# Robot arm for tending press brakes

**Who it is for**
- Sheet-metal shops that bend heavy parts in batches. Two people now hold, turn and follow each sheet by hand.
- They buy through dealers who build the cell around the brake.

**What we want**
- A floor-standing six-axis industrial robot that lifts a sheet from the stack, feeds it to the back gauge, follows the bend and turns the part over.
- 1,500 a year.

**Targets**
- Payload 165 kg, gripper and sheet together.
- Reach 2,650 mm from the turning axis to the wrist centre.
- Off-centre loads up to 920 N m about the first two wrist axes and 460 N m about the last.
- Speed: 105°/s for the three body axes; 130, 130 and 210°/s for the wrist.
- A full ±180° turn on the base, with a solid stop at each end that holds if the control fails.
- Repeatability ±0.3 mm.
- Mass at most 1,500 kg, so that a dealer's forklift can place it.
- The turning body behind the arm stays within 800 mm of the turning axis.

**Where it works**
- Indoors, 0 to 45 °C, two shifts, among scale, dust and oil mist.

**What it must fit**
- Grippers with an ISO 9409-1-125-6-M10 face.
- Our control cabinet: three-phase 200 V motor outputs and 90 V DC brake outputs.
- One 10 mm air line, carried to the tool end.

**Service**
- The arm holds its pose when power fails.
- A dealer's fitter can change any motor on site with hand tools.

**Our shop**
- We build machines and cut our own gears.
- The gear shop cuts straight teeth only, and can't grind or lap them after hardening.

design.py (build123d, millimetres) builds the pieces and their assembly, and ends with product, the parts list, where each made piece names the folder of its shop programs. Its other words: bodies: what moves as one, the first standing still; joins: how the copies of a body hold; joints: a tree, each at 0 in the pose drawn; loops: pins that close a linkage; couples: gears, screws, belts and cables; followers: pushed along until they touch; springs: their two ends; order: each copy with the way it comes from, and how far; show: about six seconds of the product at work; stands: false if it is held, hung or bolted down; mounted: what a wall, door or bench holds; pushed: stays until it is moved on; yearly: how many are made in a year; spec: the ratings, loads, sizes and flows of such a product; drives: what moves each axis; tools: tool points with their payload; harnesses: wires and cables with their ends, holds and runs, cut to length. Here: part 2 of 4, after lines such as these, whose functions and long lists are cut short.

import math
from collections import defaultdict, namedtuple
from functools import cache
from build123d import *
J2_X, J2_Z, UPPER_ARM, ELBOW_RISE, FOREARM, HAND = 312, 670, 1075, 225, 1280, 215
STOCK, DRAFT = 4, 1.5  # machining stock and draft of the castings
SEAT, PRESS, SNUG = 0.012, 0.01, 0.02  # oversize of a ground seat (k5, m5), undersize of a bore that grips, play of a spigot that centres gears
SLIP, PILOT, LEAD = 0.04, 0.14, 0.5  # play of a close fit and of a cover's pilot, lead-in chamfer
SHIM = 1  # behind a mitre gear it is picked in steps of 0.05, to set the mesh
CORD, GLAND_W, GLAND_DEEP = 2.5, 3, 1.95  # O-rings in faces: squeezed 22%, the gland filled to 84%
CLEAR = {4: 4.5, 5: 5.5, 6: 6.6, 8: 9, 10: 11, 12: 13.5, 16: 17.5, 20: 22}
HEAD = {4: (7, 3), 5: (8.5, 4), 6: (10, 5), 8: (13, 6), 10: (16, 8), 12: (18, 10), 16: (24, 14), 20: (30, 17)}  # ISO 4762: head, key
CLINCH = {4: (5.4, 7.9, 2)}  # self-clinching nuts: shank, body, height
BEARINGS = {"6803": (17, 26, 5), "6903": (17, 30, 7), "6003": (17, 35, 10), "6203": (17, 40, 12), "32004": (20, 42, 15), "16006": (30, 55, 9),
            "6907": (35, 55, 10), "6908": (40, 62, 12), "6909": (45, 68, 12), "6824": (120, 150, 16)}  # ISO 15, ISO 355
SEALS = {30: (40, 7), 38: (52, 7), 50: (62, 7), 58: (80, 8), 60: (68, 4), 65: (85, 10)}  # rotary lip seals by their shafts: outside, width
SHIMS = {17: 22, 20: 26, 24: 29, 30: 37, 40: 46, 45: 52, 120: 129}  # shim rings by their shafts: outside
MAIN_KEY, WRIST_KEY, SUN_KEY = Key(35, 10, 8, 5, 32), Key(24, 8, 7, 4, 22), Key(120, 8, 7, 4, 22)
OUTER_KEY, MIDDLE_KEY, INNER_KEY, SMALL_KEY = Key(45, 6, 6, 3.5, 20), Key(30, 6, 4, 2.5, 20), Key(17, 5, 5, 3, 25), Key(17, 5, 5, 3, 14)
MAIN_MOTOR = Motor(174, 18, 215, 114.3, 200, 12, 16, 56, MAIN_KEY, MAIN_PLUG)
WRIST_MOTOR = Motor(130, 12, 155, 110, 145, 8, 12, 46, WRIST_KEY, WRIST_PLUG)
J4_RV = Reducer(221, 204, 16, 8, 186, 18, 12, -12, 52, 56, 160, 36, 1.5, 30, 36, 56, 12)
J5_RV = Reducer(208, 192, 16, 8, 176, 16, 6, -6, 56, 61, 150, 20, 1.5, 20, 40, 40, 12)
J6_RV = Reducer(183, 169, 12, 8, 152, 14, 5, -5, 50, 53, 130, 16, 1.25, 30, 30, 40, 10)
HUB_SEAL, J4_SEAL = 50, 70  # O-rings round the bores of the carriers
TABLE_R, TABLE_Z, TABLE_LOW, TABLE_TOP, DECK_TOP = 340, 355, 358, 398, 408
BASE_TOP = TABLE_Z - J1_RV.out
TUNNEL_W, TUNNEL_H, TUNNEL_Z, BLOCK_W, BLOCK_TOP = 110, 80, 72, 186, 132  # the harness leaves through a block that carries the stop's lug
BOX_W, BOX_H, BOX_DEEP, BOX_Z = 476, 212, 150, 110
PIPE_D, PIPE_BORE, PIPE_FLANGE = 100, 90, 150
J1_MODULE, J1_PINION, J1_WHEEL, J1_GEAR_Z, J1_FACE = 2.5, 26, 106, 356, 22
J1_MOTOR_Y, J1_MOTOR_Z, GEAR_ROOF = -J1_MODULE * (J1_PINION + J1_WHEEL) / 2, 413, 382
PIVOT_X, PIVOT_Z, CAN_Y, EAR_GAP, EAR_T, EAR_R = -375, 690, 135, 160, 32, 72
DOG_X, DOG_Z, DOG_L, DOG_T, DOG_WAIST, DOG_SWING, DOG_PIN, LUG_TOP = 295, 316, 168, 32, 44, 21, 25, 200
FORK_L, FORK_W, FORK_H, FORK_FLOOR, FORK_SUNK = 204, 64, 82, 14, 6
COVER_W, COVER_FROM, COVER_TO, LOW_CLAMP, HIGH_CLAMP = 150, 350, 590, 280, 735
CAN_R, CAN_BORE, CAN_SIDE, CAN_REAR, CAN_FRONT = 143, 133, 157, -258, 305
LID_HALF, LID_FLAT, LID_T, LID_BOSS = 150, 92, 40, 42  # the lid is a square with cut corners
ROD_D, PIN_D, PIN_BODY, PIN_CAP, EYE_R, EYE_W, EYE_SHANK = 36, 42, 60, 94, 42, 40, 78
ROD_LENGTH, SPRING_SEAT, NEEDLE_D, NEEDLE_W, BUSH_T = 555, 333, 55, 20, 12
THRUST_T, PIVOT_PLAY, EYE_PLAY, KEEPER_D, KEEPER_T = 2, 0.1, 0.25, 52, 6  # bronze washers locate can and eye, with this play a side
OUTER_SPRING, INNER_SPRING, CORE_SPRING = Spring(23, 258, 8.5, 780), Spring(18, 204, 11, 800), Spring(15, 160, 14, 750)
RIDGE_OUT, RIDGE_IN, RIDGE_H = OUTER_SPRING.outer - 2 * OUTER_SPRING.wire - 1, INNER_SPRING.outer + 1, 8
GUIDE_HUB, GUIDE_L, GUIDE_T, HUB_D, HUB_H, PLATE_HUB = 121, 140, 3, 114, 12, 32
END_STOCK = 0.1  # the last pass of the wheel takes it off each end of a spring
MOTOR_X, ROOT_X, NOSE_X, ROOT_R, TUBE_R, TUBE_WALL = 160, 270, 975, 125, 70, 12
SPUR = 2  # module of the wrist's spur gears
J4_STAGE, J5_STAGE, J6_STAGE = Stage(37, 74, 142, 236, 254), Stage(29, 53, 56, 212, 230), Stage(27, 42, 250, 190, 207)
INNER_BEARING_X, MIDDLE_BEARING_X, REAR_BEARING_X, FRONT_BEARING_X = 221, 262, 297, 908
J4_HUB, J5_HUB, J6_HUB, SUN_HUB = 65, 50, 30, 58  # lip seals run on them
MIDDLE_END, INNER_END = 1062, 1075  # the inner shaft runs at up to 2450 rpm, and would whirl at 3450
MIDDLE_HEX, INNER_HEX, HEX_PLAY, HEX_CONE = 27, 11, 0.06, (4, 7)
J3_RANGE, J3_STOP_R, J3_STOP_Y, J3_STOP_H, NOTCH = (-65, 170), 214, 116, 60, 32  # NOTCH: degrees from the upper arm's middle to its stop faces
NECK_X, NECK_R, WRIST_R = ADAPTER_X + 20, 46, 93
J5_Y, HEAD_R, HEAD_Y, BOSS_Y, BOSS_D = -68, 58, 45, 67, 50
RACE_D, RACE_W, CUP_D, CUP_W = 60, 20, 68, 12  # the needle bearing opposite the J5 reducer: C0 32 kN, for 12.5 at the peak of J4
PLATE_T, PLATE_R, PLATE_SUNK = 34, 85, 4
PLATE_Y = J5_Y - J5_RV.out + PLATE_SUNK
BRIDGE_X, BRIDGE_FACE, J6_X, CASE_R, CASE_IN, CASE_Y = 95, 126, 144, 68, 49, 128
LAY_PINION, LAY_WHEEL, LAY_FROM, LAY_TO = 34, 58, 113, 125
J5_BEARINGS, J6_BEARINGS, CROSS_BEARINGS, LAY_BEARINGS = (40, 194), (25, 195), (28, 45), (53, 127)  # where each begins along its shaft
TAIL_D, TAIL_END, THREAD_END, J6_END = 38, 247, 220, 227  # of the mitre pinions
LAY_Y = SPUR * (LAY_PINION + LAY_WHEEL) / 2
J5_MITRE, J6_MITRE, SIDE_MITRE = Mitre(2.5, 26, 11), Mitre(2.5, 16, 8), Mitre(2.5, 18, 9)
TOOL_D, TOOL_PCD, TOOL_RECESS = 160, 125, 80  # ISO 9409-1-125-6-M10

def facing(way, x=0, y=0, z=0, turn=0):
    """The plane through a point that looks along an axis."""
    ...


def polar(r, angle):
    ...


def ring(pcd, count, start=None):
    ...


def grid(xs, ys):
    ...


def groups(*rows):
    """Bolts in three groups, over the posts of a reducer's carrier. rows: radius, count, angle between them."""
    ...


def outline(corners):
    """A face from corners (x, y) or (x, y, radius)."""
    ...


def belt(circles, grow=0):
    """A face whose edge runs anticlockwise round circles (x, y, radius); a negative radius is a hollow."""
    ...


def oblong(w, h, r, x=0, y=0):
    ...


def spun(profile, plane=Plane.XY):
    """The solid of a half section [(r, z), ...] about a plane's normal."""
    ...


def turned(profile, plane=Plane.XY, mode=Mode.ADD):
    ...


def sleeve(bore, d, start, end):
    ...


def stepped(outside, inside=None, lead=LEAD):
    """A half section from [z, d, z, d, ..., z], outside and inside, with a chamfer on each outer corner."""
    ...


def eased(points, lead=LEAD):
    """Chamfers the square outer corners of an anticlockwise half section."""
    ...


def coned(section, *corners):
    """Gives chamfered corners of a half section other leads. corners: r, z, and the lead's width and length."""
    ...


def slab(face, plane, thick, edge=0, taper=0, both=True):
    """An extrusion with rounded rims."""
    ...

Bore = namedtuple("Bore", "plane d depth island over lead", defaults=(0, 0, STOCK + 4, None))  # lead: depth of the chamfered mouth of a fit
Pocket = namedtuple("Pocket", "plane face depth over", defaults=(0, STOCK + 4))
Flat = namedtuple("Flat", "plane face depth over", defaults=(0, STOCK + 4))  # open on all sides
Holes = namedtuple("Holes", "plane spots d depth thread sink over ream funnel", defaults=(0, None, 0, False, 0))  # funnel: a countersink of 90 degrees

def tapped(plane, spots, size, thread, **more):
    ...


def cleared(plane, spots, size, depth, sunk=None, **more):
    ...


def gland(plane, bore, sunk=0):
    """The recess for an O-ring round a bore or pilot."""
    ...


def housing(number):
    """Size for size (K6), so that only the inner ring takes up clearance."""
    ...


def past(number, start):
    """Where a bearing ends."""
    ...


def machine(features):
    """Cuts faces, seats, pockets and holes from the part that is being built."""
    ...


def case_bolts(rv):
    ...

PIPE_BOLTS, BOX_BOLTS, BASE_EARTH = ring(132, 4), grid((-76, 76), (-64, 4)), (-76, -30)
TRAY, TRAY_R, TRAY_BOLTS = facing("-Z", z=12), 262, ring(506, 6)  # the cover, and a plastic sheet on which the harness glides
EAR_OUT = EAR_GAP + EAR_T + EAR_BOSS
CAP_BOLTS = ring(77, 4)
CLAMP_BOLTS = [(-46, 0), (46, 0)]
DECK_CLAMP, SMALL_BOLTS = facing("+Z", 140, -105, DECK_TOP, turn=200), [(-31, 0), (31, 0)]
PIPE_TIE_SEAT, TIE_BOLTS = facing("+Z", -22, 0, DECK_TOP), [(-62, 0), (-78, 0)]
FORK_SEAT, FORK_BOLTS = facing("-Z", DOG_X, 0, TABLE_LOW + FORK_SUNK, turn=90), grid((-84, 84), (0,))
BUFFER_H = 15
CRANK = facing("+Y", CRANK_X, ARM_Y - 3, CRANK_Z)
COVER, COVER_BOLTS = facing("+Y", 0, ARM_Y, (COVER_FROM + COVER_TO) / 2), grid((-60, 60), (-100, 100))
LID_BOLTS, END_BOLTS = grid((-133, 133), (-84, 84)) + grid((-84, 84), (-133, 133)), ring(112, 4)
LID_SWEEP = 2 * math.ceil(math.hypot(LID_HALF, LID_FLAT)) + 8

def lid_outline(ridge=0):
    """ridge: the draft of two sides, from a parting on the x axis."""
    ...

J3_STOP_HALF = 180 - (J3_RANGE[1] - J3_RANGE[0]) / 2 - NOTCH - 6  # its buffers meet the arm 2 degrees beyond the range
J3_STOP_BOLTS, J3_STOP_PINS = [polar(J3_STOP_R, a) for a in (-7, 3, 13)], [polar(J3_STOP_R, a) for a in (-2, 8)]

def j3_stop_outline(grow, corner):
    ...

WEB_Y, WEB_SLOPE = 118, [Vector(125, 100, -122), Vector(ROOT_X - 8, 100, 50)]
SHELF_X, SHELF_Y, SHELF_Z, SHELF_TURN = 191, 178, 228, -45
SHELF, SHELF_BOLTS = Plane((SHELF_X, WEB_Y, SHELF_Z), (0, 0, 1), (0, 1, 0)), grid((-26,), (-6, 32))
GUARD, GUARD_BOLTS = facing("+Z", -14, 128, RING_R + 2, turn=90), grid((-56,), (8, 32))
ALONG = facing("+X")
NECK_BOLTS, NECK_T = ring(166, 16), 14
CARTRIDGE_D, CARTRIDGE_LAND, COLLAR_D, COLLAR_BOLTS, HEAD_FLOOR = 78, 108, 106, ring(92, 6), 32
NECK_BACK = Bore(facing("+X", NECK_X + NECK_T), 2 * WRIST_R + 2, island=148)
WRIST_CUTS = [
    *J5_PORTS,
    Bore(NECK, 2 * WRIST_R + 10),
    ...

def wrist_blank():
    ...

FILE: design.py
@cache
def wrist_room():
    with BuildPart() as part:
        turned([(0, NECK_X - 52), (37, NECK_X - 50), (37, -30), (29, -22), (0, -22)], ALONG)
        turned([(0, J5_Y - 52), (73, J5_Y - 50), (73, J5_Y + 17), (41, J5_Y + 18), (41, HEAD_FLOOR - 3, 4), (0, HEAD_FLOOR - 3)], facing("+Y"))
    return part.part


def make_wrist_body():
    with BuildPart() as part:
        add(wrist_blank())
        add(wrist_room(), mode=Mode.SUBTRACT)
        machine([*WRIST_CUTS, NECK_BACK])
    return part.part


BRIDGE, BRIDGE_END, SIDE = facing("+X", BRIDGE_FACE), facing("-Y", y=PLATE_Y), facing("+Y", y=CASE_Y)
LAY = facing("+X", BRIDGE_FACE, LAY_Y)
BRIDGE_BOLTS = grid((-80,), (-70, 70)) + grid((80,), (-60, 60)) + grid((122,), (-42, 42))
BRIDGE_PINS = [polar(J6_RV.pcd / 2, angle) for angle in (120, 240)]  # they line up the lay shaft's bearings
ROW_X = BRIDGE_FACE - 10
# Three M12 and two M16 hold the side plate: their friction bears 2900 N m about J5.
ROW_BOLTS, ROW_ENDS, ROW_PINS, SIDE_BOLTS = grid((ROW_X,), (-24, 0, 24)), grid((ROW_X - 4,), (-68, 68)), grid((ROW_X - 2,), (-45, 45)), ring(114, 6)
CASE_BORE, CUP_SEAL_Y = 96, BOSS_Y - CUP_W - SEALS[RACE_D][1]


def bridge_outline(start):
    """The tilting housing from the front, from its end at the side plate."""
    return outline([(start, -PLATE_R), (-60, -PLATE_R, 60), (0, -WRIST_R - 4, 100), (75, -PLATE_R + 4, 60), (CASE_Y + 9, -50, 20),
                    (CASE_Y + 9, 50, 20), (75, PLATE_R - 4, 60), (0, WRIST_R + 4, 100), (-60, PLATE_R, 60), (start, PLATE_R)])


# Grease goes in at the lay wheel and the J6 reducer, and through the lay shaft's open bearing to the outlet in the side cover.
J6_PORT = Holes(facing("+Z", ROW_X, -52, PLATE_R + 2), [(0, 0)], 8, 64, 18, (15, 3), 4)
TILT_CUTS = [
    Flat(BRIDGE, oblong(280, 200, 10, x=10)),
    Bore(BRIDGE, SPUR * (LAY_WHEEL + 2) + 4, BRIDGE_FACE - LAY_FROM + 1),
    Bore(BRIDGE, 44, BRIDGE_FACE - LAY_FROM + 12),
    Bore(LAY, SPUR * (LAY_PINION + 2) + 4, BRIDGE_FACE - LAY_FROM + 1),
    Bore(LAY, housing("6907") + 2, BRIDGE_FACE - past("6907", LAY_BEARINGS[0]) - 1),
    Bore(LAY, housing("6907"), BRIDGE_FACE - LAY_BEARINGS[0], lead=BRIDGE_FACE - past("6907", LAY_BEARINGS[0]) - 1),
    Bore(LAY, 50, BRIDGE_FACE - 38),  # the mitre gear passes on its shaft
    tapped(BRIDGE, BRIDGE_BOLTS, 10, 20),
    Holes(BRIDGE, BRIDGE_PINS, 8, 14, ream=True),
    Bore(SIDE, 2 * CASE_R + 4),
    gland(SIDE, CASE_BORE),
    Bore(SIDE, CASE_BORE, CASE_Y - BOSS_Y, lead=GLAND_DEEP),
    Bore(SIDE, CUP_D - SLIP, CASE_Y - CUP_SEAL_Y, lead=CASE_Y - BOSS_Y),
    Bore(SIDE, RACE_D + 3, CASE_Y - CASE_IN + 1),
    tapped(SIDE, SIDE_BOLTS, 6, 14),
    Flat(BRIDGE_END, oblong(56, 190, 5, x=ROW_X)),
    tapped(BRIDGE_END, ROW_BOLTS, 12, 27),
    tapped(BRIDGE_END, ROW_ENDS, 16, 27),
    Holes(BRIDGE_END, ROW_PINS, 12, 23, ream=True),
    J6_PORT,
]


@cache
def tilt_blank():
    with BuildPart() as part:
        clear = J5_RV.flange / 2 + 2.5  # round the J5 reducer and its seat
        extrude(facing("-X", BRIDGE_FACE + 3) * bridge_outline(PLATE_Y - 3), BRIDGE_FACE - BRIDGE_X + 3, taper=DRAFT)
        add(slab(belt([(0, 0, CASE_R - 2), (BRIDGE_X + 10, -46, 12), (BRIDGE_X + 10, 46, 12)]), facing("+Y", y=CASE_IN), CASE_Y - CASE_IN - 1, 8))
        turned([(0, -60), (CASE_R - 4, -60), (CASE_R, -52, 6), (CASE_R, 3), (0, 3)], SIDE)
        turned([(0, PLATE_Y - 10), (clear, PLATE_Y - 10), (clear, J5_Y + 25, 6), (BRIDGE_X - 15, J5_Y + 34), (0, J5_Y + 34)], facing("+Y"), Mode.SUBTRACT)
        for angle in (-55, 55):  # room for the neck at both ends of the J5 range
            turned(sleeve(0, 2 * NECK_R + 4, 60, 220), Plane((0, 0, 0), (0, 1, 0), Vector(1, 0, 0).rotate(Axis.Y, angle)), Mode.SUBTRACT)
    return part.part


@cache
def tilt_room():
    return spun([(0, 40), (44, 40), (44, BOSS_Y - CASE_Y + 4), (27, BOSS_Y - CASE_Y + 4), (27, -110), (0, -110)], SIDE)


def make_tilt_housing():
    with BuildPart() as part:
        add(tilt_blank())
        add(tilt_room(), mode=Mode.SUBTRACT)
        machine(TILT_CUTS)
    return part.part


# ================================================================ gears and shafts
# The teeth aren't ground or lapped, so each is cut thin enough for what the quench moves it, 0.22 at most in the J1 mesh
BACKLASH = 0.05  # of the module, off each tooth: 0.2 to 0.25 mm in a mesh


def spur(module, teeth):
    """An involute wheel of 20 degrees, with a tooth on +x."""
    r = module * teeth / 2
    base, root, tip = r * math.cos(math.radians(20)), r - 1.25 * module, r + module
    involute = lambda radius: math.tan(math.acos(base / radius)) - math.acos(base / radius)
    half = lambda radius: math.degrees((math.pi / 2 - BACKLASH) / teeth + involute(r) - involute(max(radius, base)))
    radii = [max(root, base) + (tip - max(root, base)) * f for f in (0, 0.15, 0.4, 0.7, 1)]
    edges = []
    for k in range(teeth):
        mid = 360 * k / teeth
        for side in (-1, 1):
            edges.append(Edge.make_spline([Vector(*polar(q, mid + side * half(q))) for q in radii]))
            if root < base:
                edges.append(Edge.make_line(polar(root, mid + side * half(root)), polar(base, mid + side * half(root))))
        edges.append(Edge.make_three_point_arc(*[polar(tip, mid + side * half(tip)) for side in (-1, 0, 1)]))
        edges.append(Edge.make_three_point_arc(*[polar(root, mid + a) for a in (half(root), 180 / teeth, 360 / teeth - half(root))]))
    return Face(Wire(edges))


def on_cone(distance, height):
    """(r, z) of a point of a mitre gear, from its apex: along the pitch cone, and above it."""
    return (distance + height) / math.sqrt(2), (distance - height) / math.sqrt(2)


def mitre_rim(g):
    """Toe, tip and heel of a mitre gear's blank."""
    cone = g.module * g.teeth / math.sqrt(2)
    points = on_cone(cone - g.face, g.module * (1 - g.face / cone)), on_cone(cone, g.module), on_cone(cone, -1.4 * g.module)
    return [(round(r, 1), round(z, 1)) for r, z in points]


def mitre_flank(g, f):
    """The unit vector along one flank of the gap on +x, a spherical involute; f runs from 0 at the root to 1 beyond the tip."""
    cone, pitch = g.module * g.teeth / math.sqrt(2), math.pi / 4
    base = math.asin(math.sin(pitch) * math.cos(math.radians(20)))
    involute = lambda a: math.acos(math.cos(a) / math.cos(base)) / math.sin(base) - math.acos(math.tan(base) / math.tan(a))
    a = pitch + math.atan((2.5 * f - 1.25) * g.module / cone)
    half = (math.pi / 2 + BACKLASH) / g.teeth + involute(max(a, base)) - involute(pitch)
    return Vector(math.sin(a) * math.cos(half), math.sin(a) * math.sin(half), math.cos(a))


def mitre_gaps(g):
    cone, sections = g.module * g.teeth / math.sqrt(2), []
    for distance in (0.4 * cone, 1.1 * cone):
        left = [v * (distance * math.sqrt(2) / (v.X + v.Z)) for v in (mitre_flank(g, k / 8) for k in range(9))]
        right = [Vector(v.X, -v.Y, v.Z) for v in left]
        sections.append(Wire([Edge.make_spline(left), Edge.make_line(left[-1], right[-1]), Edge.make_spline(right[::-1]), Edge.make_line(right[0], left[0])]))
    gap = Solid.make_loft(sections, ruled=True)
    return [Rot(0, 0, 360 * (k + 0.5) / g.teeth) * gap for k in range(g.teeth)]


# A turned piece about z: its half section, and what is cut after turning.
# teeth: module, count, from, to; keyway: key; keyseats: (key, z); flats, socket: hexagon across flats, from, to; threads: size, pitch, from, to
Round = namedtuple("Round", "section teeth mitre keyway keyseats flats socket threads holes", defaults=(None, None, None, (), None, None, (), ()))


def keyway_top(key):
    return key.shaft / 2 + key.h - key.sunk + 0.3


def keyseat(key, z):
    plane = Plane((key.shaft / 2 - key.sunk, 0, z), (0, 0, 1), (1, 0, 0))
    return Pocket(plane, belt([(side * (key.length - key.w) / 2, 0, key.w / 2) for side in (1, -1)]), over=key.sunk + 0.5)


def round_piece(piece, drilled=()):
    with BuildPart() as part:
        rim = max(p[0] for p in piece.section) - LEAD - 0.01
        turned([(r + 2 * (bool(piece.teeth) and r > rim), z) for r, z in piece.section])
        low, high = min(p[1] for p in piece.section), max(p[1] for p in piece.section)
        if piece.teeth:
            module, teeth, start, end = piece.teeth
            extrude(Pos(0, 0, low - 1) * spur(module, teeth), high - low + 2, dir=(0, 0, 1), mode=Mode.INTERSECT)
        if piece.mitre:
            add(mitre_gaps(piece.mitre), mode=Mode.SUBTRACT)
        if piece.keyway:
            with BuildSketch(Plane.XY.offset(low)):
                Rectangle(keyway_top(piece.keyway), piece.keyway.w, align=(Align.MIN, Align.CENTER))
            extrude(amount=high - low, mode=Mode.SUBTRACT)
        if piece.flats:
            with BuildSketch(Plane.XY.offset(piece.flats[1])):
                Circle(piece.flats[0])
                RegularPolygon(piece.flats[0] / 2, 6, major_radius=False, mode=Mode.SUBTRACT)
            extrude(amount=piece.flats[2] - piece.flats[1], mode=Mode.SUBTRACT)
        if piece.socket:
            with BuildSketch(Plane.XY.offset(piece.socket[1])):
                RegularPolygon(piece.socket[0] / 2, 6, major_radius=False)
            extrude(amount=piece.socket[2] - piece.socket[1], mode=Mode.SUBTRACT)
        machine([keyseat(key, z) for key, z in piece.keyseats] + [*piece.holes, *drilled])
    return part.part


def tip_d(module, teeth):
    return module * (teeth + 2)


def mitre_section(g, shank, bore=None):
    """A mitre gear's blank with the steps [d, z, d, z, ...] behind its heel, and those of its bore."""
    rim = mitre_rim(g)
    chain = lambda steps: [(d / 2, z) for a, d, b in zip(steps[::2], steps[1::2], steps[2::2]) for z in (a, b)]
    body = eased(chain([rim[2][1], *shank]) + chain([rim[0][1], *(bore or (0, shank[-1]))])[::-1] + [rim[0]], 0.3)
    return rim[1:] + body


def end_thread(z, size=6, deep=14):
    return tapped(facing("+Z", z=z), [(0, 0)], size, deep)


WASHER_SUNK, STUB = 12, 25


def sun_face(rv):
    """How far the input gear of a wrist reducer ends behind its seat."""
    return rv.gear + 1 - rv.back


def motor_pinion(stage):
    """z from the motor's flange."""
    start, end, collar = stage.start - MOTOR_X, stage.end - MOTOR_X, WRIST_MOTOR.collar
    bore = [collar, 24, end] if stage is J6_STAGE else [collar, 24, end - WASHER_SUNK, 32, end]
    return Round(stepped([collar, 38, start, tip_d(SPUR, stage.pinion), end], bore), (SPUR, stage.pinion, start, end), keyway=WRIST_KEY)


def shaft_wheel(stage, hub, bore, key):
    """z from the elbow."""
    return Round(stepped([stage.start, tip_d(SPUR, stage.wheel), stage.end, *hub], [stage.start, *bore]), (SPUR, stage.wheel, stage.start, stage.end), keyway=key)


J1_TIP = J1_MOTOR_Z - J1_GEAR_Z
SIDE_TOE, SIDE_HUB = mitre_rim(SIDE_MITRE)[0][1], LAY_Y - past("32004", CROSS_BEARINGS[1]) - SHIM
SIDE_STUB, SIDE_KEY, J5_TOE = 15.5, 23.5, mitre_rim(J5_MITRE)[0][1]  # from the gears' apex
J5_GEAR_END, LAY_HUB = -J5_Y - sun_face(J5_RV) - SHIM, (J6_X - sun_face(J6_RV) - STUB, J6_X - sun_face(J6_RV) - SHIM)
INNER_STEP, MIDDLE_STEP, OUTER_STEP = past("6203", INNER_BEARING_X), past("16006", MIDDLE_BEARING_X), past("6909", REAR_BEARING_X)
J5_SPACER, J6_SPACER = (past("6908", J5_BEARINGS[0]), J5_BEARINGS[1]), (past("6003", J6_BEARINGS[0]), J6_BEARINGS[1])
J5_NUT, J6_NUT, COLLAR = past("6908", J5_BEARINGS[1]), past("6803", J6_BEARINGS[1]), facing("+Z", z=3 - NECK_X)
OUTER_KEYS, MIDDLE_KEY_X, INNER_KEY_X, CENTRE_H = (285, 933), 246, 205, GEAR_ROOF - J1_GEAR_Z - SHIM
ROUND = {
    "J1 pinion": Round(stepped([MAIN_MOTOR.collar, 52, J1_TIP - 24, tip_d(J1_MODULE, J1_PINION), J1_TIP], [MAIN_MOTOR.collar, 35, J1_TIP]),
                       (J1_MODULE, J1_PINION, J1_TIP - 24, J1_TIP), keyway=MAIN_KEY),
    "Centre gear": Round(stepped([0, tip_d(J1_MODULE, J1_WHEEL), J1_FACE, 144, CENTRE_H], [0, 120 - PRESS, CENTRE_H]),
                         (J1_MODULE, J1_WHEEL, 0, J1_FACE), keyway=SUN_KEY),
    "J4 pinion": motor_pinion(J4_STAGE),
    "J5 pinion": motor_pinion(J5_STAGE),
    "J6 pinion": motor_pinion(J6_STAGE),
    "J4 wheel": shaft_wheel(J4_STAGE, [J4_HUB, REAR_BEARING_X - SHIM],
                            [SEALS[J5_HUB][0], J4_STAGE.start + SEALS[J5_HUB][1], housing("16006") - PRESS, MIDDLE_STEP, 45 - PRESS, REAR_BEARING_X - SHIM], OUTER_KEY),
    "J5 wheel": shaft_wheel(J5_STAGE, [J5_HUB, MIDDLE_BEARING_X - SHIM], [housing("6203") - PRESS, INNER_STEP, 30 - PRESS, MIDDLE_BEARING_X - SHIM], MIDDLE_KEY),
    "J6 wheel": shaft_wheel(J6_STAGE, [J6_HUB, INNER_BEARING_X - SHIM], [17 - PRESS, INNER_BEARING_X - SHIM], INNER_KEY),
    "Outer shaft": Round(coned(stepped([MIDDLE_STEP + 2, 45 + SEAT, OUTER_STEP, 48, FRONT_BEARING_X, 45 + SEAT, 945], [MIDDLE_STEP + 2, 35, 945]),
                               (24, OUTER_STEP, 0.2, 0.2), (24, FRONT_BEARING_X, 0.2, 0.2)), keyseats=[(OUTER_KEY, x) for x in OUTER_KEYS]),
    "Middle shaft": Round(coned(stepped([INNER_STEP + 1, 30 + SEAT, MIDDLE_STEP, 32, MIDDLE_END], [INNER_STEP + 1, 22, MIDDLE_END]), (16, MIDDLE_END, *HEX_CONE)),
                          keyseats=[(MIDDLE_KEY, MIDDLE_KEY_X)], flats=(MIDDLE_HEX - HEX_PLAY, FOREARM - TAIL_END - 2, MIDDLE_END)),
    "Inner shaft": Round(coned(stepped([J6_STAGE.start, 17 + SEAT, INNER_STEP, 20, FOREARM - J6_END - 2, 13, INNER_END]), (6.5, INNER_END, *HEX_CONE), (10, INNER_STEP, 0.2, 0.2)),
                         keyseats=[(INNER_KEY, INNER_KEY_X)], flats=(INNER_HEX - HEX_PLAY, FOREARM - J6_END - 2, INNER_END)),
    # The bore is relieved behind both bearings, so that its shoulders touch their outer rings only.
    "J5 mitre pinion": Round(coned(mitre_section(J5_MITRE, [46, J5_BEARINGS[0] - SHIM, 40 + SEAT, J5_SPACER[0], 40 - PRESS, J5_NUT - 2, 37.5, J5_NUT + 1, 40, THREAD_END, TAIL_D, TAIL_END],
                                                 [housing("6003") - PRESS, J6_SPACER[0], 30, J6_SPACER[0] + 2, 22, J6_SPACER[1] - 1, 23.6, J6_SPACER[1], housing("6803") - PRESS, TAIL_END]),
                                   (TAIL_D / 2, TAIL_END, 1, 3), ((housing("6803") - PRESS) / 2, TAIL_END, 3, 3)),
                             mitre=J5_MITRE, socket=(MIDDLE_HEX, FOREARM - MIDDLE_END - 1, TAIL_END), threads=[(40, 1.5, THREAD_END, J5_NUT + 1)]),
    "J5 mitre gear": Round(mitre_section(J5_MITRE, [40, J5_GEAR_END], [24 - PRESS, J5_GEAR_END]), mitre=J5_MITRE, keyway=WRIST_KEY),
    "J6 mitre pinion": Round(mitre_section(J6_MITRE, [22, J6_BEARINGS[0] - SHIM, 17 + SEAT, J6_SPACER[0], 17 - PRESS, J6_NUT - 1.5, 15.6, J6_NUT + 0.5, 17, J6_END]),
                             mitre=J6_MITRE, socket=(INNER_HEX, J6_END - 17, J6_END), threads=[(17, 1, J6_END, J6_NUT + 0.5)],
                             holes=[Holes(facing("+Z", z=J6_END), [(0, 0)], INNER_HEX, 23, funnel=13.6)]),
    "J5 spacer": Round(stepped([J5_SPACER[0], 46, J5_SPACER[1]], [J5_SPACER[0], 40.4, J5_SPACER[1]])),
    "J6 spacer": Round(stepped([J6_SPACER[0], 20, J6_SPACER[1]], [J6_SPACER[0], 17.4, J6_SPACER[1]], 0.2)),
    "Cross shaft": Round(mitre_section(J6_MITRE, [26, CROSS_BEARINGS[0] - SHIM, 20 + SEAT, past("32004", CROSS_BEARINGS[1]) + 0.7, 17 + SEAT, LAY_Y - SIDE_STUB]),
                         mitre=J6_MITRE, keyseats=[(SMALL_KEY, LAY_Y - SIDE_KEY)], holes=[end_thread(LAY_Y - SIDE_STUB)]),
    "Side mitre gear": Round(mitre_section(SIDE_MITRE, [30, SIDE_HUB], [17 - PRESS, SIDE_HUB]), mitre=SIDE_MITRE, keyway=SMALL_KEY),
    "Lay shaft": Round(stepped([SIDE_STUB, 17 + SEAT, SIDE_HUB + SHIM, 24, LAY_BEARINGS[0] - 1, 35 + SEAT, past("6907", LAY_BEARINGS[0]), 39, LAY_FROM,
                                tip_d(SPUR, LAY_PINION), LAY_TO, 21, LAY_BEARINGS[1], 17 + SEAT, past("6903", LAY_BEARINGS[1]) - 0.5]),
                       (SPUR, LAY_PINION, LAY_FROM, LAY_TO), keyseats=[(SMALL_KEY, SIDE_KEY)], holes=[tapped(facing("-Z", z=SIDE_STUB), [(0, 0)], 6, 14)]),
    "Lay wheel": Round(stepped([LAY_HUB[0], 40, LAY_FROM, tip_d(SPUR, LAY_WHEEL), LAY_TO, 40, LAY_HUB[1]], [LAY_HUB[0], 24 - PRESS, LAY_HUB[1]]),
                       (SPUR, LAY_WHEEL, LAY_FROM, LAY_TO), keyway=WRIST_KEY),
    "Cartridge": Round(stepped([39, 70, -NECK_X - CARTRIDGE_LAND, CARTRIDGE_D - SNUG, -NECK_X - 6, COLLAR_D - SLIP, COLLAR.origin.Z],
                               [39, housing("6908"), J5_SPACER[0], 56, J5_SPACER[1], housing("6908"), J5_NUT, 70, COLLAR.origin.Z]),  # the mouth takes the nut's socket
                       holes=[cleared(COLLAR, COLLAR_BOLTS, 5, 10, sunk=5.5)]),
}

# ================================================================ other turned pieces
J4_BOLTS, J5_BOLTS, TOOL_BOLTS = groups((67, 3, 19)), groups((63, 2, 20), (45, 1, 0)), groups((58.5, 2, 16), (50, 2, 45))
TOOL_T, BUSH_BOLTS, ADAPTER_SEAL = HAND - J6_X - J6_RV.out, ring(68, 4), 8
COVER_PORT = tapped(facing("+Z", z=10), [(0, 0)], 8, 19)
PIVOT_STEP, PIVOT_L = EAR_OUT - CAN_SIDE - THRUST_T - PIVOT_PLAY, EAR_OUT - CAN_SIDE + NEEDLE_W + 2
CRANK_STEP, CRANK_PIN_L = [CRANK.origin.Y - CAN_Y + side * (EYE_W / 2 + THRUST_T + EYE_PLAY) for side in (-1, 1)]
THRUST_RING = (PIN_D + 0.2, PIN_BODY - 0.6)
KEEPER_THREAD = tapped(facing("-Z", z=-CRANK_PIN_L), [(0, 0)], 6, 16)
RIDGE, NUT_SEAT = facing("+Z", z=RIDGE_H), 22  # of the spring plate; the nut's seat from the rod's shoulder
# Grease ways, each from a nipple; that of a pivot pin opens on the side of its needles that bears no load
PIN_WAYS = [Holes(facing("+Z", z=10), [(0, 0)], 6, PIVOT_L, 8), Holes(facing("-X", -PIN_D / 2, 0, NEEDLE_W / 2 + 2 - PIVOT_L), [(0, 0)], 3, PIN_D / 2, over=1)]
BUSH_WAY = Holes(facing("-X", -42, 0, 5), [(0, 0)], 6, 24, 8, over=1)


def capped_pin(step, length):
    """z = 0 under its flange. A thrust washer runs on its shoulder."""
    section = stepped([-length, PIN_D - SNUG, -step, PIN_BODY - SNUG, 0, PIN_CAP, 10])
    return Round(coned(section, (PIN_CAP / 2, 10, 1, 1)), holes=[cleared(facing("+Z", z=10), CAP_BOLTS, 6, 11, sunk=6.5)])


ROUND |= {
    "Cable pipe": Round(stepped([-18, PIPE_D - PILOT, -12, PIPE_FLANGE - PILOT, -7, PIPE_D, DECK_TOP - 1 - BASE_TOP], [-18, PIPE_BORE, DECK_TOP - 1 - BASE_TOP], 1.5),
                        holes=[cleared(facing("-Z", z=-12), PIPE_BOLTS, 6, 6)]),
    "Wrist adapter": Round(stepped([-3, 2 * WRIST_R, 20], [-3, J4_RV.carrier, 0, J4_SEAL + 2 * GLAND_W, GLAND_DEEP, 44, ADAPTER_SEAL, SEALS[TAIL_D][0], 16.5, COLLAR_D, 20]),
                           holes=[cleared(facing("+Z", z=20), J4_BOLTS, 10, 21, sunk=10.5), tapped(facing("+Z", z=20), NECK_BOLTS, 8, 13)]),
    "Side cover": Round(stepped([-4, CASE_BORE - PILOT, 0, 2 * CASE_R, 10], lead=1), holes=[cleared(facing("+Z", z=10), SIDE_BOLTS, 6, 11, sunk=6), COVER_PORT]),
    "Tool flange": Round(stepped([-2, TOOL_D, TOOL_T], [-2, J6_RV.carrier, 0, HUB_SEAL + 2 * GLAND_W, GLAND_DEEP, 40, TOOL_T - 8, TOOL_RECESS, TOOL_T]),
                         holes=[cleared(facing("+Z", z=TOOL_T), TOOL_BOLTS, 8, TOOL_T + 1, sunk=8.5), tapped(facing("+Z", z=TOOL_T), ring(TOOL_PCD, 6, 0), 10, 23),
                                Holes(facing("+Z", z=TOOL_T), [polar(TOOL_PCD / 2, 90)], 10, 12, ream=True)]),
    "Pivot pin": capped_pin(PIVOT_STEP, PIVOT_L),
    "Crank pin": capped_pin(CRANK_STEP, CRANK_PIN_L),
    "Stop pin": Round(stepped([-2.5, 32, 0, DOG_PIN - SNUG, FORK_W])),  # the flange of the J1 reducer shuts its head in
    "Balancer rod": Round(stepped([-ROD_LENGTH - 50, 24, -ROD_LENGTH - 20, 20, -ROD_LENGTH - 14, 24, -ROD_LENGTH, ROD_D - 0.06, 0, 20, 6, 24, 32], lead=1),
                          threads=[(24, 2, 32, 6), (24, 2, -ROD_LENGTH - 50, -ROD_LENGTH - 20)]),
    "Spring plate": Round(coned(stepped([-12, OUTER_SPRING.outer, 0, RIDGE_OUT, RIDGE_H, HUB_D, HUB_H, 90, PLATE_HUB], [-12, 54, PLATE_HUB - NUT_SEAT, 24.2, PLATE_HUB]),
                                (OUTER_SPRING.outer / 2, -12, 8, 8)),
                          holes=[Bore(RIDGE, RIDGE_IN, RIDGE_H, GUIDE_HUB, 0), Bore(RIDGE, RIDGE_IN - 20, RIDGE_H - GUIDE_T, HUB_D, 0)]),
    "Rod bush": Round(stepped([-100, 50 - SLIP, 0, 84, BUSH_T], [-100, ROD_D, -6, 39, BUSH_T - 4, 44, BUSH_T]),
                      holes=[cleared(facing("+Z", z=BUSH_T), BUSH_BOLTS, 6, BUSH_T + 1, sunk=6.5)]),
}


def make_j1_pinion():
    return round_piece(ROUND["J1 pinion"])


def make_centre_gear():
    return round_piece(ROUND["Centre gear"])


def make_j4_pinion():
    return round_piece(ROUND["J4 pinion"])


def make_j5_pinion():
    return round_piece(ROUND["J5 pinion"])


def make_j6_pinion():
    return round_piece(ROUND["J6 pinion"])


def make_j4_wheel():
    return round_piece(ROUND["J4 wheel"])


def make_j5_wheel():
    return round_piece(ROUND["J5 wheel"])


def make_j6_wheel():
    return round_piece(ROUND["J6 wheel"])


def make_outer_shaft():
    return round_piece(ROUND["Outer shaft"])


def make_middle_shaft():
    return round_piece(ROUND["Middle shaft"])


def make_inner_shaft():
    return round_piece(ROUND["Inner shaft"])


def make_j5_mitre_pinion():
    return round_piece(ROUND["J5 mitre pinion"])


def make_j5_mitre_gear():
    return round_piece(ROUND["J5 mitre gear"])


def make_j6_mitre_pinion():
    return round_piece(ROUND["J6 mitre pinion"])


def make_j5_spacer():
    return round_piece(ROUND["J5 spacer"])


def make_j6_spacer():
    return round_piece(ROUND["J6 spacer"])


def make_cross_shaft():
    return round_piece(ROUND["Cross shaft"])


def make_side_mitre_gear():
    return round_piece(ROUND["Side mitre gear"])


def make_lay_shaft():
    return round_piece(ROUND["Lay shaft"])


def make_lay_wheel():
    return round_piece(ROUND["Lay wheel"])


def make_cartridge():
    return round_piece(ROUND["Cartridge"])


def make_cable_pipe():
    return round_piece(ROUND["Cable pipe"])


def make_wrist_adapter():
    return round_piece(ROUND["Wrist adapter"])


def make_side_cover():
    return round_piece(ROUND["Side cover"])


def make_tool_flange():
    return round_piece(ROUND["Tool flange"])


def make_pivot_pin():
    return round_piece(ROUND["Pivot pin"], PIN_WAYS)


def make_stop_pin():
    return round_piece(ROUND["Stop pin"])


def make_crank_pin():
    return round_piece(ROUND["Crank pin"], [KEEPER_THREAD])


def make_thrust_washer():
    with BuildPart() as part:
        turned(sleeve(*THRUST_RING, 0, THRUST_T))
    return part.part


def make_balancer_rod():
    return round_piece(ROUND["Balancer rod"])


def make_spring_plate():
    return round_piece(ROUND["Spring plate"])


def make_rod_bush():
    return round_piece(ROUND["Rod bush"], [BUSH_WAY])


# ================================================================ balancer lid and rod eye, stops, wrist plates
LID_IN, LID_OUT, LID_PARTING, LID_SEAT, LID_ROOM = facing("-Z"), facing("+Z", z=LID_BOSS), -9, SPRING_SEAT - CAN_FRONT, OUTER_SPRING.outer + 4
LID_CUTS = [
    Bore(LID_IN.offset(6), LID_SWEEP),
    Bore(LID_IN, LID_SWEEP, island=2 * (CAN_BORE + STOCK) - PILOT, lead=-6),
    Bore(LID_IN, LID_ROOM, LID_SEAT - HUB_H),
    Bore(LID_IN, LID_ROOM, LID_SEAT, RIDGE_OUT),
    Bore(LID_IN, RIDGE_IN, LID_SEAT, GUIDE_HUB),
    Bore(LID_IN, RIDGE_IN - 20, LID_SEAT - GUIDE_T, HUB_D),
    Bore(LID_IN, RIDGE_OUT + 20, LID_SEAT - RIDGE_H, RIDGE_IN - 30),
    Bore(LID_OUT, 110),
    Bore(LID_OUT, 50, 30, lead=0),
    tapped(LID_OUT, BUSH_BOLTS, 6, 14),
    cleared(facing("+Z", z=LID_T), LID_BOLTS, 12, LID_T + 1, sunk=13),
    tapped(facing("+Z", z=LID_T), grid((0,), (9 - LID_HALF, LID_HALF - 9)), 6, 12),  # for a guard over the rod
]


@cache
def lid_blank():
    with BuildPart() as part:
        add(slab(lid_outline(), facing("+Z", z=LID_PARTING), LID_T - LID_PARTING, 4, 1.2, False))
        turned([(0, LID_T - 1), (50, LID_T - 1), (49, LID_BOSS + 3), (0, LID_BOSS + 3)])
    return part.part


def lid_room():
    return spun([(0, LID_PARTING - 20), (LID_ROOM / 2 - 4, LID_PARTING - 20), (LID_ROOM / 2 - 3, LID_PARTING), (LID_ROOM / 2 - 4, 16, 5), (66, 16), (62, 13), (0, 13)])


def make_balancer_lid():
    with BuildPart() as part:
        add(lid_blank())
        add(lid_room(), mode=Mode.SUBTRACT)
        machine(LID_CUTS)
    return part.part


GUIDE_BORE = GUIDE_HUB + 0.3
GUIDE_OUT = [(CORE_SPRING.outer / 2, 0), (CORE_SPRING.outer / 2, GUIDE_T), (GUIDE_BORE / 2 + GUIDE_T, GUIDE_T, 1), (61.3, GUIDE_L - 20), (57, GUIDE_L)]
GUIDE_IN = [(54, GUIDE_L), (58.3, GUIDE_L - 20), (GUIDE_BORE / 2, GUIDE_T), (GUIDE_BORE / 2, 0)]


def make_spring_guide():
    """One from each end keeps the core spring from buckling; its flange lies under the spring"""
    with BuildPart() as part:
        turned(GUIDE_OUT + GUIDE_IN)
    return part.part


def fitted(spring):
    return SPRING_FITTED - 2 * GUIDE_T * (spring is CORE_SPRING)


def coil(spring):
    with BuildPart() as part:
        turned(sleeve(spring.outer - 2 * spring.wire, spring.outer, END_STOCK, END_STOCK + fitted(spring)))
    return part.part


def make_outer_spring():
    return coil(OUTER_SPRING)


def make_inner_spring():
    return coil(INNER_SPRING)


def make_core_spring():
    return coil(CORE_SPRING)


EYE_OUTLINE = belt([(0, 0, EYE_R), (-50, 42, -20), (3 - EYE_SHANK, 19, 3), (3 - EYE_SHANK, -19, 3), (-50, -42, -20)])
EYE_CUTS = [Bore(facing("+Z", z=EYE_W / 2), NEEDLE_D - PRESS, EYE_W + 1, over=1, lead=0), Holes(facing("-X", -EYE_SHANK), [(0, 0)], 24, 42, 35)]
EYE_WAYS = Holes(facing("-Y", y=-EYE_R), grid((0,), (-NEEDLE_W / 2, NEEDLE_W / 2)), 6, 16, 8, over=1)  # to the grooves of its bearings


def make_rod_eye():
    with BuildPart() as part:
        extrude(EYE_OUTLINE, EYE_W / 2, both=True)
        machine([*EYE_CUTS, EYE_WAYS])
    return part.part


FORK_OUTLINE, FORK_MOUTH, FORK_GRIP = oblong(FORK_L, FORK_W, 26), facing("+Z", z=FORK_H), 48
FORK_CUTS = [Pocket(FORK_MOUTH, oblong(134, DOG_T + 1, 9), FORK_H - FORK_FLOOR, over=1), cleared(FORK_MOUTH, FORK_BOLTS, 16, FORK_H + 1, sunk=FORK_H - FORK_GRIP),
             Holes(facing("+Y", 0, FORK_W / 2, FORK_SEAT.origin.Z - DOG_Z), [(0, 0)], DOG_PIN, FORK_W + 2, ream=True)]
DOG_OUTLINE = belt([(50, 6.5, 10), (0, 0, 33), (-50, 6.5, 10), (-DOG_WAIST / 2 - 30, -50, -30), (0, -DOG_L, 12), (DOG_WAIST / 2 + 30, -50, -30)])
DOG_CUTS = [Bore(facing("+Z", z=DOG_T / 2), DOG_PIN + 0.5, DOG_T + 1, over=1)]
J3_STOP_OUTLINE, J3_STOP_TOP = j3_stop_outline(0, 2), facing("+Z", z=J3_STOP_H)
J3_BUFFERS = [Plane((*polar(J3_STOP_R, side * J3_STOP_HALF), J3_STOP_H - 18), z_dir=polar(1, side * (J3_STOP_HALF + 90))) for side in (1, -1)]
J3_STOP_CUTS = [cleared(J3_STOP_TOP, J3_STOP_BOLTS, 16, J3_STOP_H + 1, sunk=31), Holes(facing("-Z"), [(x, -y) for x, y in J3_STOP_PINS], 10, 22, ream=True)]
J3_STOP_DRILLED = [tapped(seat, [(0, 0)], 10, 16) for seat in J3_BUFFERS]


def make_stop_fork():
    with BuildPart() as part:
        extrude(FORK_OUTLINE, FORK_H)
        machine(FORK_CUTS)
    return part.part


def make_stop_dog():
    with BuildPart() as part:
        extrude(DOG_OUTLINE, DOG_T / 2, both=True)
        machine(DOG_CUTS)
    return part.part


def make_j3_stop():
    with BuildPart() as part:
        extrude(J3_STOP_OUTLINE, J3_STOP_H, dir=(0, 0, 1))
        machine(J3_STOP_CUTS + J3_STOP_DRILLED)
    return part.part


PLATE_OUTLINE, PLATE_TOP, UNDERSIDE = belt([(0, 0, PLATE_R), (J6_X - 8, 8 - PLATE_R, 8), (J6_X - 8, PLATE_R - 8, 8)]), facing("+Z", z=PLATE_T), facing("-Z")

# The recess centres the plate on the J5 carrier, and the dowels carry that centre on to the tilting housing.
PLATE_CUTS = [Flat(UNDERSIDE, oblong(320, 200, 10)), Bore(UNDERSIDE, J5_RV.carrier, PLATE_SUNK, lead=0), gland(UNDERSIDE, HUB_SEAL, PLATE_SUNK),
              Holes(UNDERSIDE, ROW_PINS, 12, 18.5, ream=True), cleared(facing("+Z", z=PLATE_T, turn=90), J5_BOLTS, 10, PLATE_T + 1, sunk=11),
              cleared(PLATE_TOP, ROW_BOLTS, 12, PLATE_T + 1, sunk=13), cleared(PLATE_TOP, ROW_ENDS, 16, PLATE_T + 1, sunk=17)]
PLATE_PORT = Holes(PLATE_TOP, [(0, 0)], 8, PLATE_T, 14)


def side_plate_blank():
    with BuildPart() as part:
        add(slab(PLATE_OUTLINE, facing("+Z", z=-3), PLATE_T + 3, taper=DRAFT))
        chamfer(part.faces().sort_by(Axis.Z)[-1].edges(), 3)
    return part.part


def make_side_plate():
    with BuildPart() as part:
        add(side_plate_blank())
        machine([*PLATE_CUTS, PLATE_PORT])
    return part.part


FRONT_T = J6_X - BRIDGE_FACE
FRONT, FRONT_SEAT = facing("+Z", z=FRONT_T), J6_RV.flange + 1
FRONT_CUTS = [Flat(UNDERSIDE, oblong(320, 210, 10)), Bore(facing("-Z", LAY_Y), housing("6903"), 8.2, over=1, lead=0), Bore(facing("-Z", LAY_Y), 25, 9, over=1),
              tapped(UNDERSIDE, case_bolts(J6_RV), 8, FRONT_T + 6), Holes(UNDERSIDE, BRIDGE_PINS, 8, FRONT_T + 2, ream=True),
              Bore(FRONT, FRONT_SEAT + 2), Bore(UNDERSIDE, 132, FRONT_T - 4), Bore(FRONT, J6_RV.body, J6_RV.spigot + 1, lead=0),
              cleared(FRONT, BRIDGE_BOLTS, 10, FRONT_T + 1, sunk=10)]


def front_plate_blank():
    with BuildPart() as part:
        extrude(facing("+Z", z=-3) * bridge_outline(PLATE_Y + 1), FRONT_T + 2, taper=DRAFT)
        turned([(0, -2), (FRONT_SEAT / 2, -2), (FRONT_SEAT / 2 - 1, 2), (0, 2)], FRONT)
    return part.part


def make_front_plate():
    with BuildPart() as part:
        add(front_plate_blank())
        machine(FRONT_CUTS)
    return part.part


# ================================================================ connector box: z from the base's back
# It is closed all round: a foam gasket under the panel, and a gland where the harness leaves for the base
BOX_RIM, BOX_WALL, BOX_FLOOR, PANEL_T = 14, 6, 10, 3
GASKET_T, REBATE, GLAND_D, GLAND_SPOT = 3, 2, 63, (0, TUNNEL_Z - BOX_Z)
BOX_MOUTH = facing("+Z", z=BOX_DEEP)
PANEL_BOLTS = grid((-200, -100, 0, 100, 200), (6.5 - BOX_H / 2, BOX_H / 2 - 6.5)) + grid((6.5 - BOX_W / 2, BOX_W / 2 - 6.5), (-50, 50))


def box_size(inset):
    return BOX_W - 2 * inset, BOX_H - 2 * inset, 30 - inset


GASKET_OUT, GASKET_IN = box_size(12.5), box_size(BOX_RIM + BOX_WALL)
BOX_HOLES = cleared(UNDERSIDE, [(x, -y) for x, y in (*BOX_BOLTS, BASE_EARTH)], 8, BOX_FLOOR + 2)
BOX_CUTS = [Flat(UNDERSIDE, oblong(BLOCK_W + 20, 120, 10, y=30)), Bore(facing("-Z", *GLAND_SPOT), GLAND_D + 0.5, BOX_FLOOR + 2),
            Flat(BOX_MOUTH, oblong(BOX_W + 10, BOX_H + 10, 10)), Pocket(BOX_MOUTH, oblong(*box_size(12)), REBATE, 1), tapped(BOX_MOUTH, PANEL_BOLTS, 5, 14)]


@cache
def box_blank():
    with BuildPart() as part:
        add(slab(oblong(BOX_W, BOX_H, 4), facing("-Z", z=BOX_DEEP + 3), 14, 2, DRAFT, False))
        add(slab(oblong(*box_size(BOX_RIM)), facing("-Z", z=BOX_DEEP), BOX_DEEP - 3, 9, 1.2, False))
        add(slab(oblong(BLOCK_W, 96, 10, y=30), facing("-Z", z=4), 7, taper=10))
    return part.part


@cache
def box_room():
    with BuildPart() as part:
        add(slab(oblong(*GASKET_IN), facing("-Z", z=BOX_DEEP + 3), BOX_DEEP + 3 - BOX_FLOOR, 4, 1.2, False))
        add(slab(oblong(*GASKET_IN), facing("+Z", z=BOX_DEEP + 3), 30, taper=2))
    return part.part


def make_connector_box():
    with BuildPart() as part:
        add(box_blank())
        add(box_room(), mode=Mode.SUBTRACT)
        machine([*BOX_CUTS, BOX_HOLES])
    return part.part


def make_panel_gasket():
    """Drawn free: the panel squeezes it by a third."""
    with BuildPart() as part:
        with BuildSketch():
            RectangleRounded(*GASKET_OUT)
            RectangleRounded(*GASKET_IN, mode=Mode.SUBTRACT)
        extrude(amount=GASKET_T)
    return part.part


# ================================================================ sheet metal
# A strip folded on parallel lines. line: the corners (x, z) of its underside; it is wide along y, and the inner radius is one thickness.
# holes: leg, places (from that leg's first corner, y), a diameter or a window's (length, width, radius)
Strip = namedtuple("Strip", "line width thick holes")
CLAMP_W, TIE_LEG, TIE_FOOT, BRACKET_T = 30, 60, 88, 5
BASE_BUNDLE, PIPE_BUNDLE, ARM_BUNDLE, CLAMP_GAP = 37.5, 45, 36, 57  # the harness in the base, in J1 and on the arm, and the room between the legs of its clamps
Liner = namedtuple("Liner", "floor axis roof slope")  # a rubber block in a clamp: heights over the clamp's feet, and the slope of floor and harness
CABLE_LINER, ARM_LINER, LINER_RIM, SLIT = Liner(0, 28, 56, 0), Liner(-6, 24, 55, 25), 5, 1
SOCKET_SPOTS, SOCKET_BOLTS, SOCKET_WINDOW = [(-36, -12), (36, -12)], grid((-16, 16), (-65, 65)), (112, 35, 3)  # heavy-duty housings of size 24B
BATTERY_SPOT, BATTERY_BOLTS, INLET_SPOT, PANEL_EARTH = (135, 0), [(0, -80), (0, 80)], (-100, -20), (-100, 50)


def shifted(spots, x, y):
    return [(u + x, v + y) for u, v in spots]


def saddle(inside, height, bolts=CLAMP_BOLTS):
    """A clamp over the harness."""
    x, bolt = inside / 2, bolts[1][0]
    return Strip([(-bolt - 12, 0), (-x, 0), (-x, height), (x, height), (x, 0), (bolt + 12, 0)], CLAMP_W, 2, [(0, [(12, 0)], CLEAR[8]), (4, [(bolt - x, 0)], CLEAR[8])])


def on_panel(spots):
    return [(BOX_H / 2 + v, -u) for u, v in spots]


PANEL_NUTS = [p for spot in SOCKET_SPOTS for p in shifted(SOCKET_BOLTS, *spot)] + shifted(BATTERY_BOLTS, *BATTERY_SPOT)
STRIPS = {
    "Cable cover": Strip([(-COVER_W / 2, 0), (COVER_W / 2, 0)], COVER_TO - COVER_FROM, 2, [(0, shifted(COVER_BOLTS, COVER_W / 2, 0), CLEAR[6])]),
    "Arm clamp": saddle(CLAMP_GAP, ARM_LINER.roof),
    "Cable clamp": saddle(CLAMP_GAP, CABLE_LINER.roof),
    "Tie bracket": Strip([(-TIE_FOOT, 0), (0, 0), (0, TIE_LEG)], CLAMP_W, BRACKET_T, [(0, shifted(TIE_BOLTS, TIE_FOOT, 0), CLEAR[6])]),
    "Small clamp": saddle(29, 28, SMALL_BOLTS),
    "Elbow bracket": Strip([(-38, 0), (0, 0), (0, 110)], 96, BRACKET_T,
                           [(0, shifted(SHELF_BOLTS, 38, 0), CLEAR[8]),
                            (1, [(SHELF_Y - WEB_Y + side * polar(46, SHELF_TURN)[1], side * polar(46, SHELF_TURN)[0]) for side in (1, -1)], CLEAR[8])]),
    "Cable guard": Strip([(-72, 0), (0, 0), (0, 80), (-9, 104)], 90, BRACKET_T, [(0, shifted(GUARD_BOLTS, 72, 0), CLEAR[6]), (1, grid((26, 54), (-32,)), (6, 10, 2.5))]),
    "Connector panel": Strip([(-BOX_H / 2, 0), (BOX_H / 2, 0)], BOX_W, PANEL_T,
                             [(0, on_panel(PANEL_BOLTS), CLEAR[5]), (0, on_panel(SOCKET_SPOTS), SOCKET_WINDOW), (0, on_panel([BATTERY_SPOT]), 14),
                              (0, on_panel(PANEL_NUTS), CLINCH[4][0]), (0, on_panel([PANEL_EARTH]), CLEAR[6]), (0, on_panel([INLET_SPOT]), 16.5)]),
}
SHEET_CORNER = 3


def legs(strip):
    """Each leg's first corner and direction, and the angle of each bend, positive upward."""
    corners = [Vector(*p) for p in strip.line]
    ways = [(b - a).normalized() for a, b in zip(corners, corners[1:])]
    return corners, ways, [math.degrees(math.atan2(u.cross(v).Z, u.dot(v))) for u, v in zip(ways, ways[1:])]


def folded(strip):
    (corners, ways, bends), t = legs(strip), strip.thick
    normals = [Vector(-u.Y, u.X) for u in ways]
    lifts = [normals[0], *((a + b) / (1 + a.dot(b)) for a, b in zip(normals, normals[1:])), normals[-1]]
    radii = [(), *((t if bend > 0 else 2 * t,) for bend in bends), ()]
    under = [(p.X, p.Y, *(3 * t - r for r in radius)) for p, radius in zip(corners, radii)]
    upper = [((p + lift * t).X, (p + lift * t).Y, *radius) for p, lift, radius in zip(corners, lifts, radii)]
    with BuildPart() as part:
        extrude(Plane.XZ * outline(under + upper[::-1]), strip.width / 2, both=True)
        fillet([e for e in part.edges().filter_by(GeomType.LINE) if abs(e.length - t) < 1e-6], SHEET_CORNER)
        for leg, spots, size in strip.holes:
            with BuildSketch(Plane((corners[leg].X, 0, corners[leg].Y), (ways[leg].X, 0, ways[leg].Y), (normals[leg].X, 0, normals[leg].Y))):
                with Locations(*spots):
                    RectangleRounded(*size) if isinstance(size, tuple) else Circle(size / 2)
            extrude(amount=t, mode=Mode.SUBTRACT)
    return part.part


def lie_in(liner):
    """Where the harness lies in a clamp."""
    return Pos(0, 0, liner.axis) * Rot(liner.slope - 90, 0, 0)


def liner_way():
    """The bore of a liner, along z, and the slit by which it opens."""
    with BuildPart() as part:
        with BuildSketch():
            Circle(ARM_BUNDLE / 2)
            Rectangle(SLIT, ARM_BUNDLE, align=(Align.CENTER, Align.MIN))
        extrude(amount=2 * CLAMP_W, both=True)
    return part.part


def liner_block(liner):
    """Its clamp squeezes it 1 across and 1.5 in height, and lies between its rims."""
    side, end = Plane(lie_in(liner).inverse() * Plane.YZ.location), CLAMP_W / 2 + LINER_RIM
    rise = end * math.tan(math.radians(liner.slope))
    floor = [(-end, liner.floor - rise), (-liner.floor * end / rise, 0), (end, 0)] if rise else [(-end, 0), (end, 0)]
    with BuildPart() as part:
        extrude(side * outline([*floor, (end, liner.roof + LINER_RIM, 2), (-end, liner.roof + LINER_RIM, 2)]), CLAMP_GAP / 2 + LINER_RIM, both=True)
        with BuildSketch(Plane(lie_in(liner).inverse() * Plane.XZ.location)):
            Rectangle(3 * CLAMP_GAP, 3 * liner.roof)
            RectangleRounded(CLAMP_GAP + 1, 2 * (liner.roof + 1.5), 3, mode=Mode.SUBTRACT)
        extrude(amount=CLAMP_W / 2, both=True, mode=Mode.SUBTRACT)
        add(liner_way(), mode=Mode.SUBTRACT)
    return part.part


def make_cable_clamp_liner():
    return liner_block(CABLE_LINER)


def make_arm_clamp_liner():
    return liner_block(ARM_LINER)


def make_cable_cover():
    return folded(STRIPS["Cable cover"])


def make_arm_clamp():
    return folded(STRIPS["Arm clamp"])


def make_cable_clamp():
    return folded(STRIPS["Cable clamp"])


def make_tie_bracket():
    return folded(STRIPS["Tie bracket"])


def make_small_clamp():
    return folded(STRIPS["Small clamp"])


def make_elbow_bracket():
    return folded(STRIPS["Elbow bracket"])


def make_cable_guard():
    return folded(STRIPS["Cable guard"])


def make_connector_panel():
    return folded(STRIPS["Connector panel"])


CAP_R = 66


def round_cover(radius, thick, bolts):
    with BuildPart() as part:
        with BuildSketch():
            Circle(radius)
            with Locations(*bolts):
                Circle(CLEAR[6] / 2, mode=Mode.SUBTRACT)
        extrude(amount=thick)
    return part.part


def make_rear_cap():
    return round_cover(CAP_R, 3, END_BOLTS)


def make_base_cover():
    return round_cover(TRAY_R, 2, TRAY_BOLTS)


def make_glide_sheet():
    return round_cover(TRAY_R, 2, TRAY_BOLTS)


# ================================================================ bought parts
@cache
def make_screw(size, length):
    with BuildPart() as part:
        r, head = size / 2, HEAD[size][0] / 2
        turned([(0, -length), (r - 0.6, -length), (r, 0.6 - length), (r, 0), (head, 0), (head, 0.9 * size), (head - 0.09 * size, size), (0, size)])
        with BuildSketch(Plane.XY.offset(size)):
            RegularPolygon(HEAD[size][1] / 2, 6, major_radius=False)
        extrude(amount=-0.55 * size, mode=Mode.SUBTRACT)
    return part.part


@cache
def make_ring(bore, d, width):
    """Washers, shims and needle bearings."""
    with BuildPart() as part:
        turned(eased(sleeve(bore, d, 0, width), 0.3))
    return part.part


def race_split(number):
    bore, d, _ = BEARINGS[number]
    return bore + 0.32 * (d - bore)


def make_race(number, inner, balls=False):
    """balls: their row, which locates the rings on each other, as a bead on the inner ring"""
    (bore, d, width), split = BEARINGS[number], race_split(number)
    with BuildPart() as part:
        add(make_ring(bore, split, width) if inner else make_ring(split + (3.2 if number == "6803" else 0.4), d, width))
        if balls:
            with Locations((0, 0, width / 2)):
                Torus((d + bore) / 4, (d - bore) / 7 + (0 if inner else 0.2), mode=Mode.ADD if inner else Mode.SUBTRACT)
    return part.part


def make_cage(number):
    return make_ring(race_split(number) + 0.1, race_split(number) + 3.1, BEARINGS[number][2])


@cache
def make_o_ring(bore, cord):
    with BuildPart() as part:
        Torus((bore + cord) / 2, cord / 2)
    return part.part


def o_ring_groove(bore, cord, way):
    """In a face at z = 0."""
    turned(sleeve(bore - 0.2 * cord, bore + 2.7 * cord, 0, 0.78 * cord * way), mode=Mode.SUBTRACT)


@cache
def make_key(key):
    """As it lies in a shaft about z."""
    with BuildPart() as part:
        seat = keyseat(key, 0)
        extrude(seat.plane * seat.face, key.h, dir=(1, 0, 0))
    return part.part


def make_dowel(d, length):
    with BuildPart() as part:
        turned(stepped([0, d, length], lead=1))
    return part.part


def make_nut(size, flats, height, collar=0):
    with BuildPart() as part:
        with BuildSketch():
            RegularPolygon(flats / 2, 6, major_radius=False)
            Circle(size / 2, mode=Mode.SUBTRACT)
        extrude(amount=height)
        if collar:
            turned(sleeve(size, 0.94 * flats, height, height + collar))
    return part.part


def make_clinch_nut(size):
    with BuildPart() as part:
        shank, body, height = CLINCH[size]
        turned(sleeve(size, shank, -0.9, 0))
        turned(sleeve(size, body, 0, height))
    return part.part


def make_lock_nut():
    with BuildPart() as part:
        turned([(20, 0), (23.3, 0), (28, 2), (28, 9), (25, 9), (25, 12, 1), (20, 12)])
        with PolarLocations(28, 4):
            Box(5, 6, 30, mode=Mode.SUBTRACT)
    return part.part


def make_pinion_nut():
    with BuildPart() as part:
        turned([(8.5, 0), (9.9, 0), (12, 1), (12, 5), (8.5, 5)])
        with Locations((0, 0, 5)):
            Box(30, 3, 3, mode=Mode.SUBTRACT)
    return part.part


def make_lip_seal(shaft):
    """Its lip is drawn into the shaft."""
    d, width = SEALS[shaft]
    with BuildPart() as part:
        turned([(shaft / 2 + 0.6, 0), (d / 2, 0), (d / 2, width), (shaft / 2 + 0.6, width), (shaft / 2 - 0.2, width / 2)])
    return part.part


def make_shim(shaft):
    return make_ring(shaft + 0.1, SHIMS[shaft], SHIM)


def make_sunk_screw():
    with BuildPart() as part:
        turned([(0, -20), (2.4, -20), (3, -19.4), (3, -3.7), (6.7, 0), (0, 0)])
        with BuildSketch():
            RegularPolygon(2, 6, major_radius=False)
        extrude(amount=-2.4, mode=Mode.SUBTRACT)
    return part.part


def make_keeper():
    with BuildPart() as part:
        turned([(3.3, 0), (KEEPER_D / 2, 0), (KEEPER_D / 2, KEEPER_T, 2), (6.7, KEEPER_T), (3.3, KEEPER_T - 3.4)])
    return part.part


def make_nipple():
    with BuildPart() as part:
        with BuildSketch():
            RegularPolygon(3.5, 6, major_radius=False)
        extrude(amount=3)
        turned([(0, -5.5), (3, -5.5), (3, 3), (2.2, 4.5), (2.2, 6), (3.3, 7.5), (2, 10), (0, 10)])
        turned(sleeve(0, 2, -6, 11), mode=Mode.SUBTRACT)
    return part.part


def make_end_cap():
    with BuildPart() as part:
        turned([(0, 5.5), (18.5, 5.5), (18.5, 0), (20.02, 0), (20.02, 7, 1), (0, 7)])
    return part.part


def make_stop_buffer():
    with BuildPart() as part:
        turned([(0, -15), (5, -15), (5, 0), (18, 0), (17, BUFFER_H, 4), (0, BUFFER_H)])
    return part.part


# ---------------------------------------------------------------- servo motors
MOTOR_BEARINGS = (-10, -2)


def stack(m):
    """Radius and ends of a motor's stator."""
    return m.side / 2 - 9, 62 - m.length, -m.plate - 8


def motor_seal(m):
    return round(m.spigot) + 4
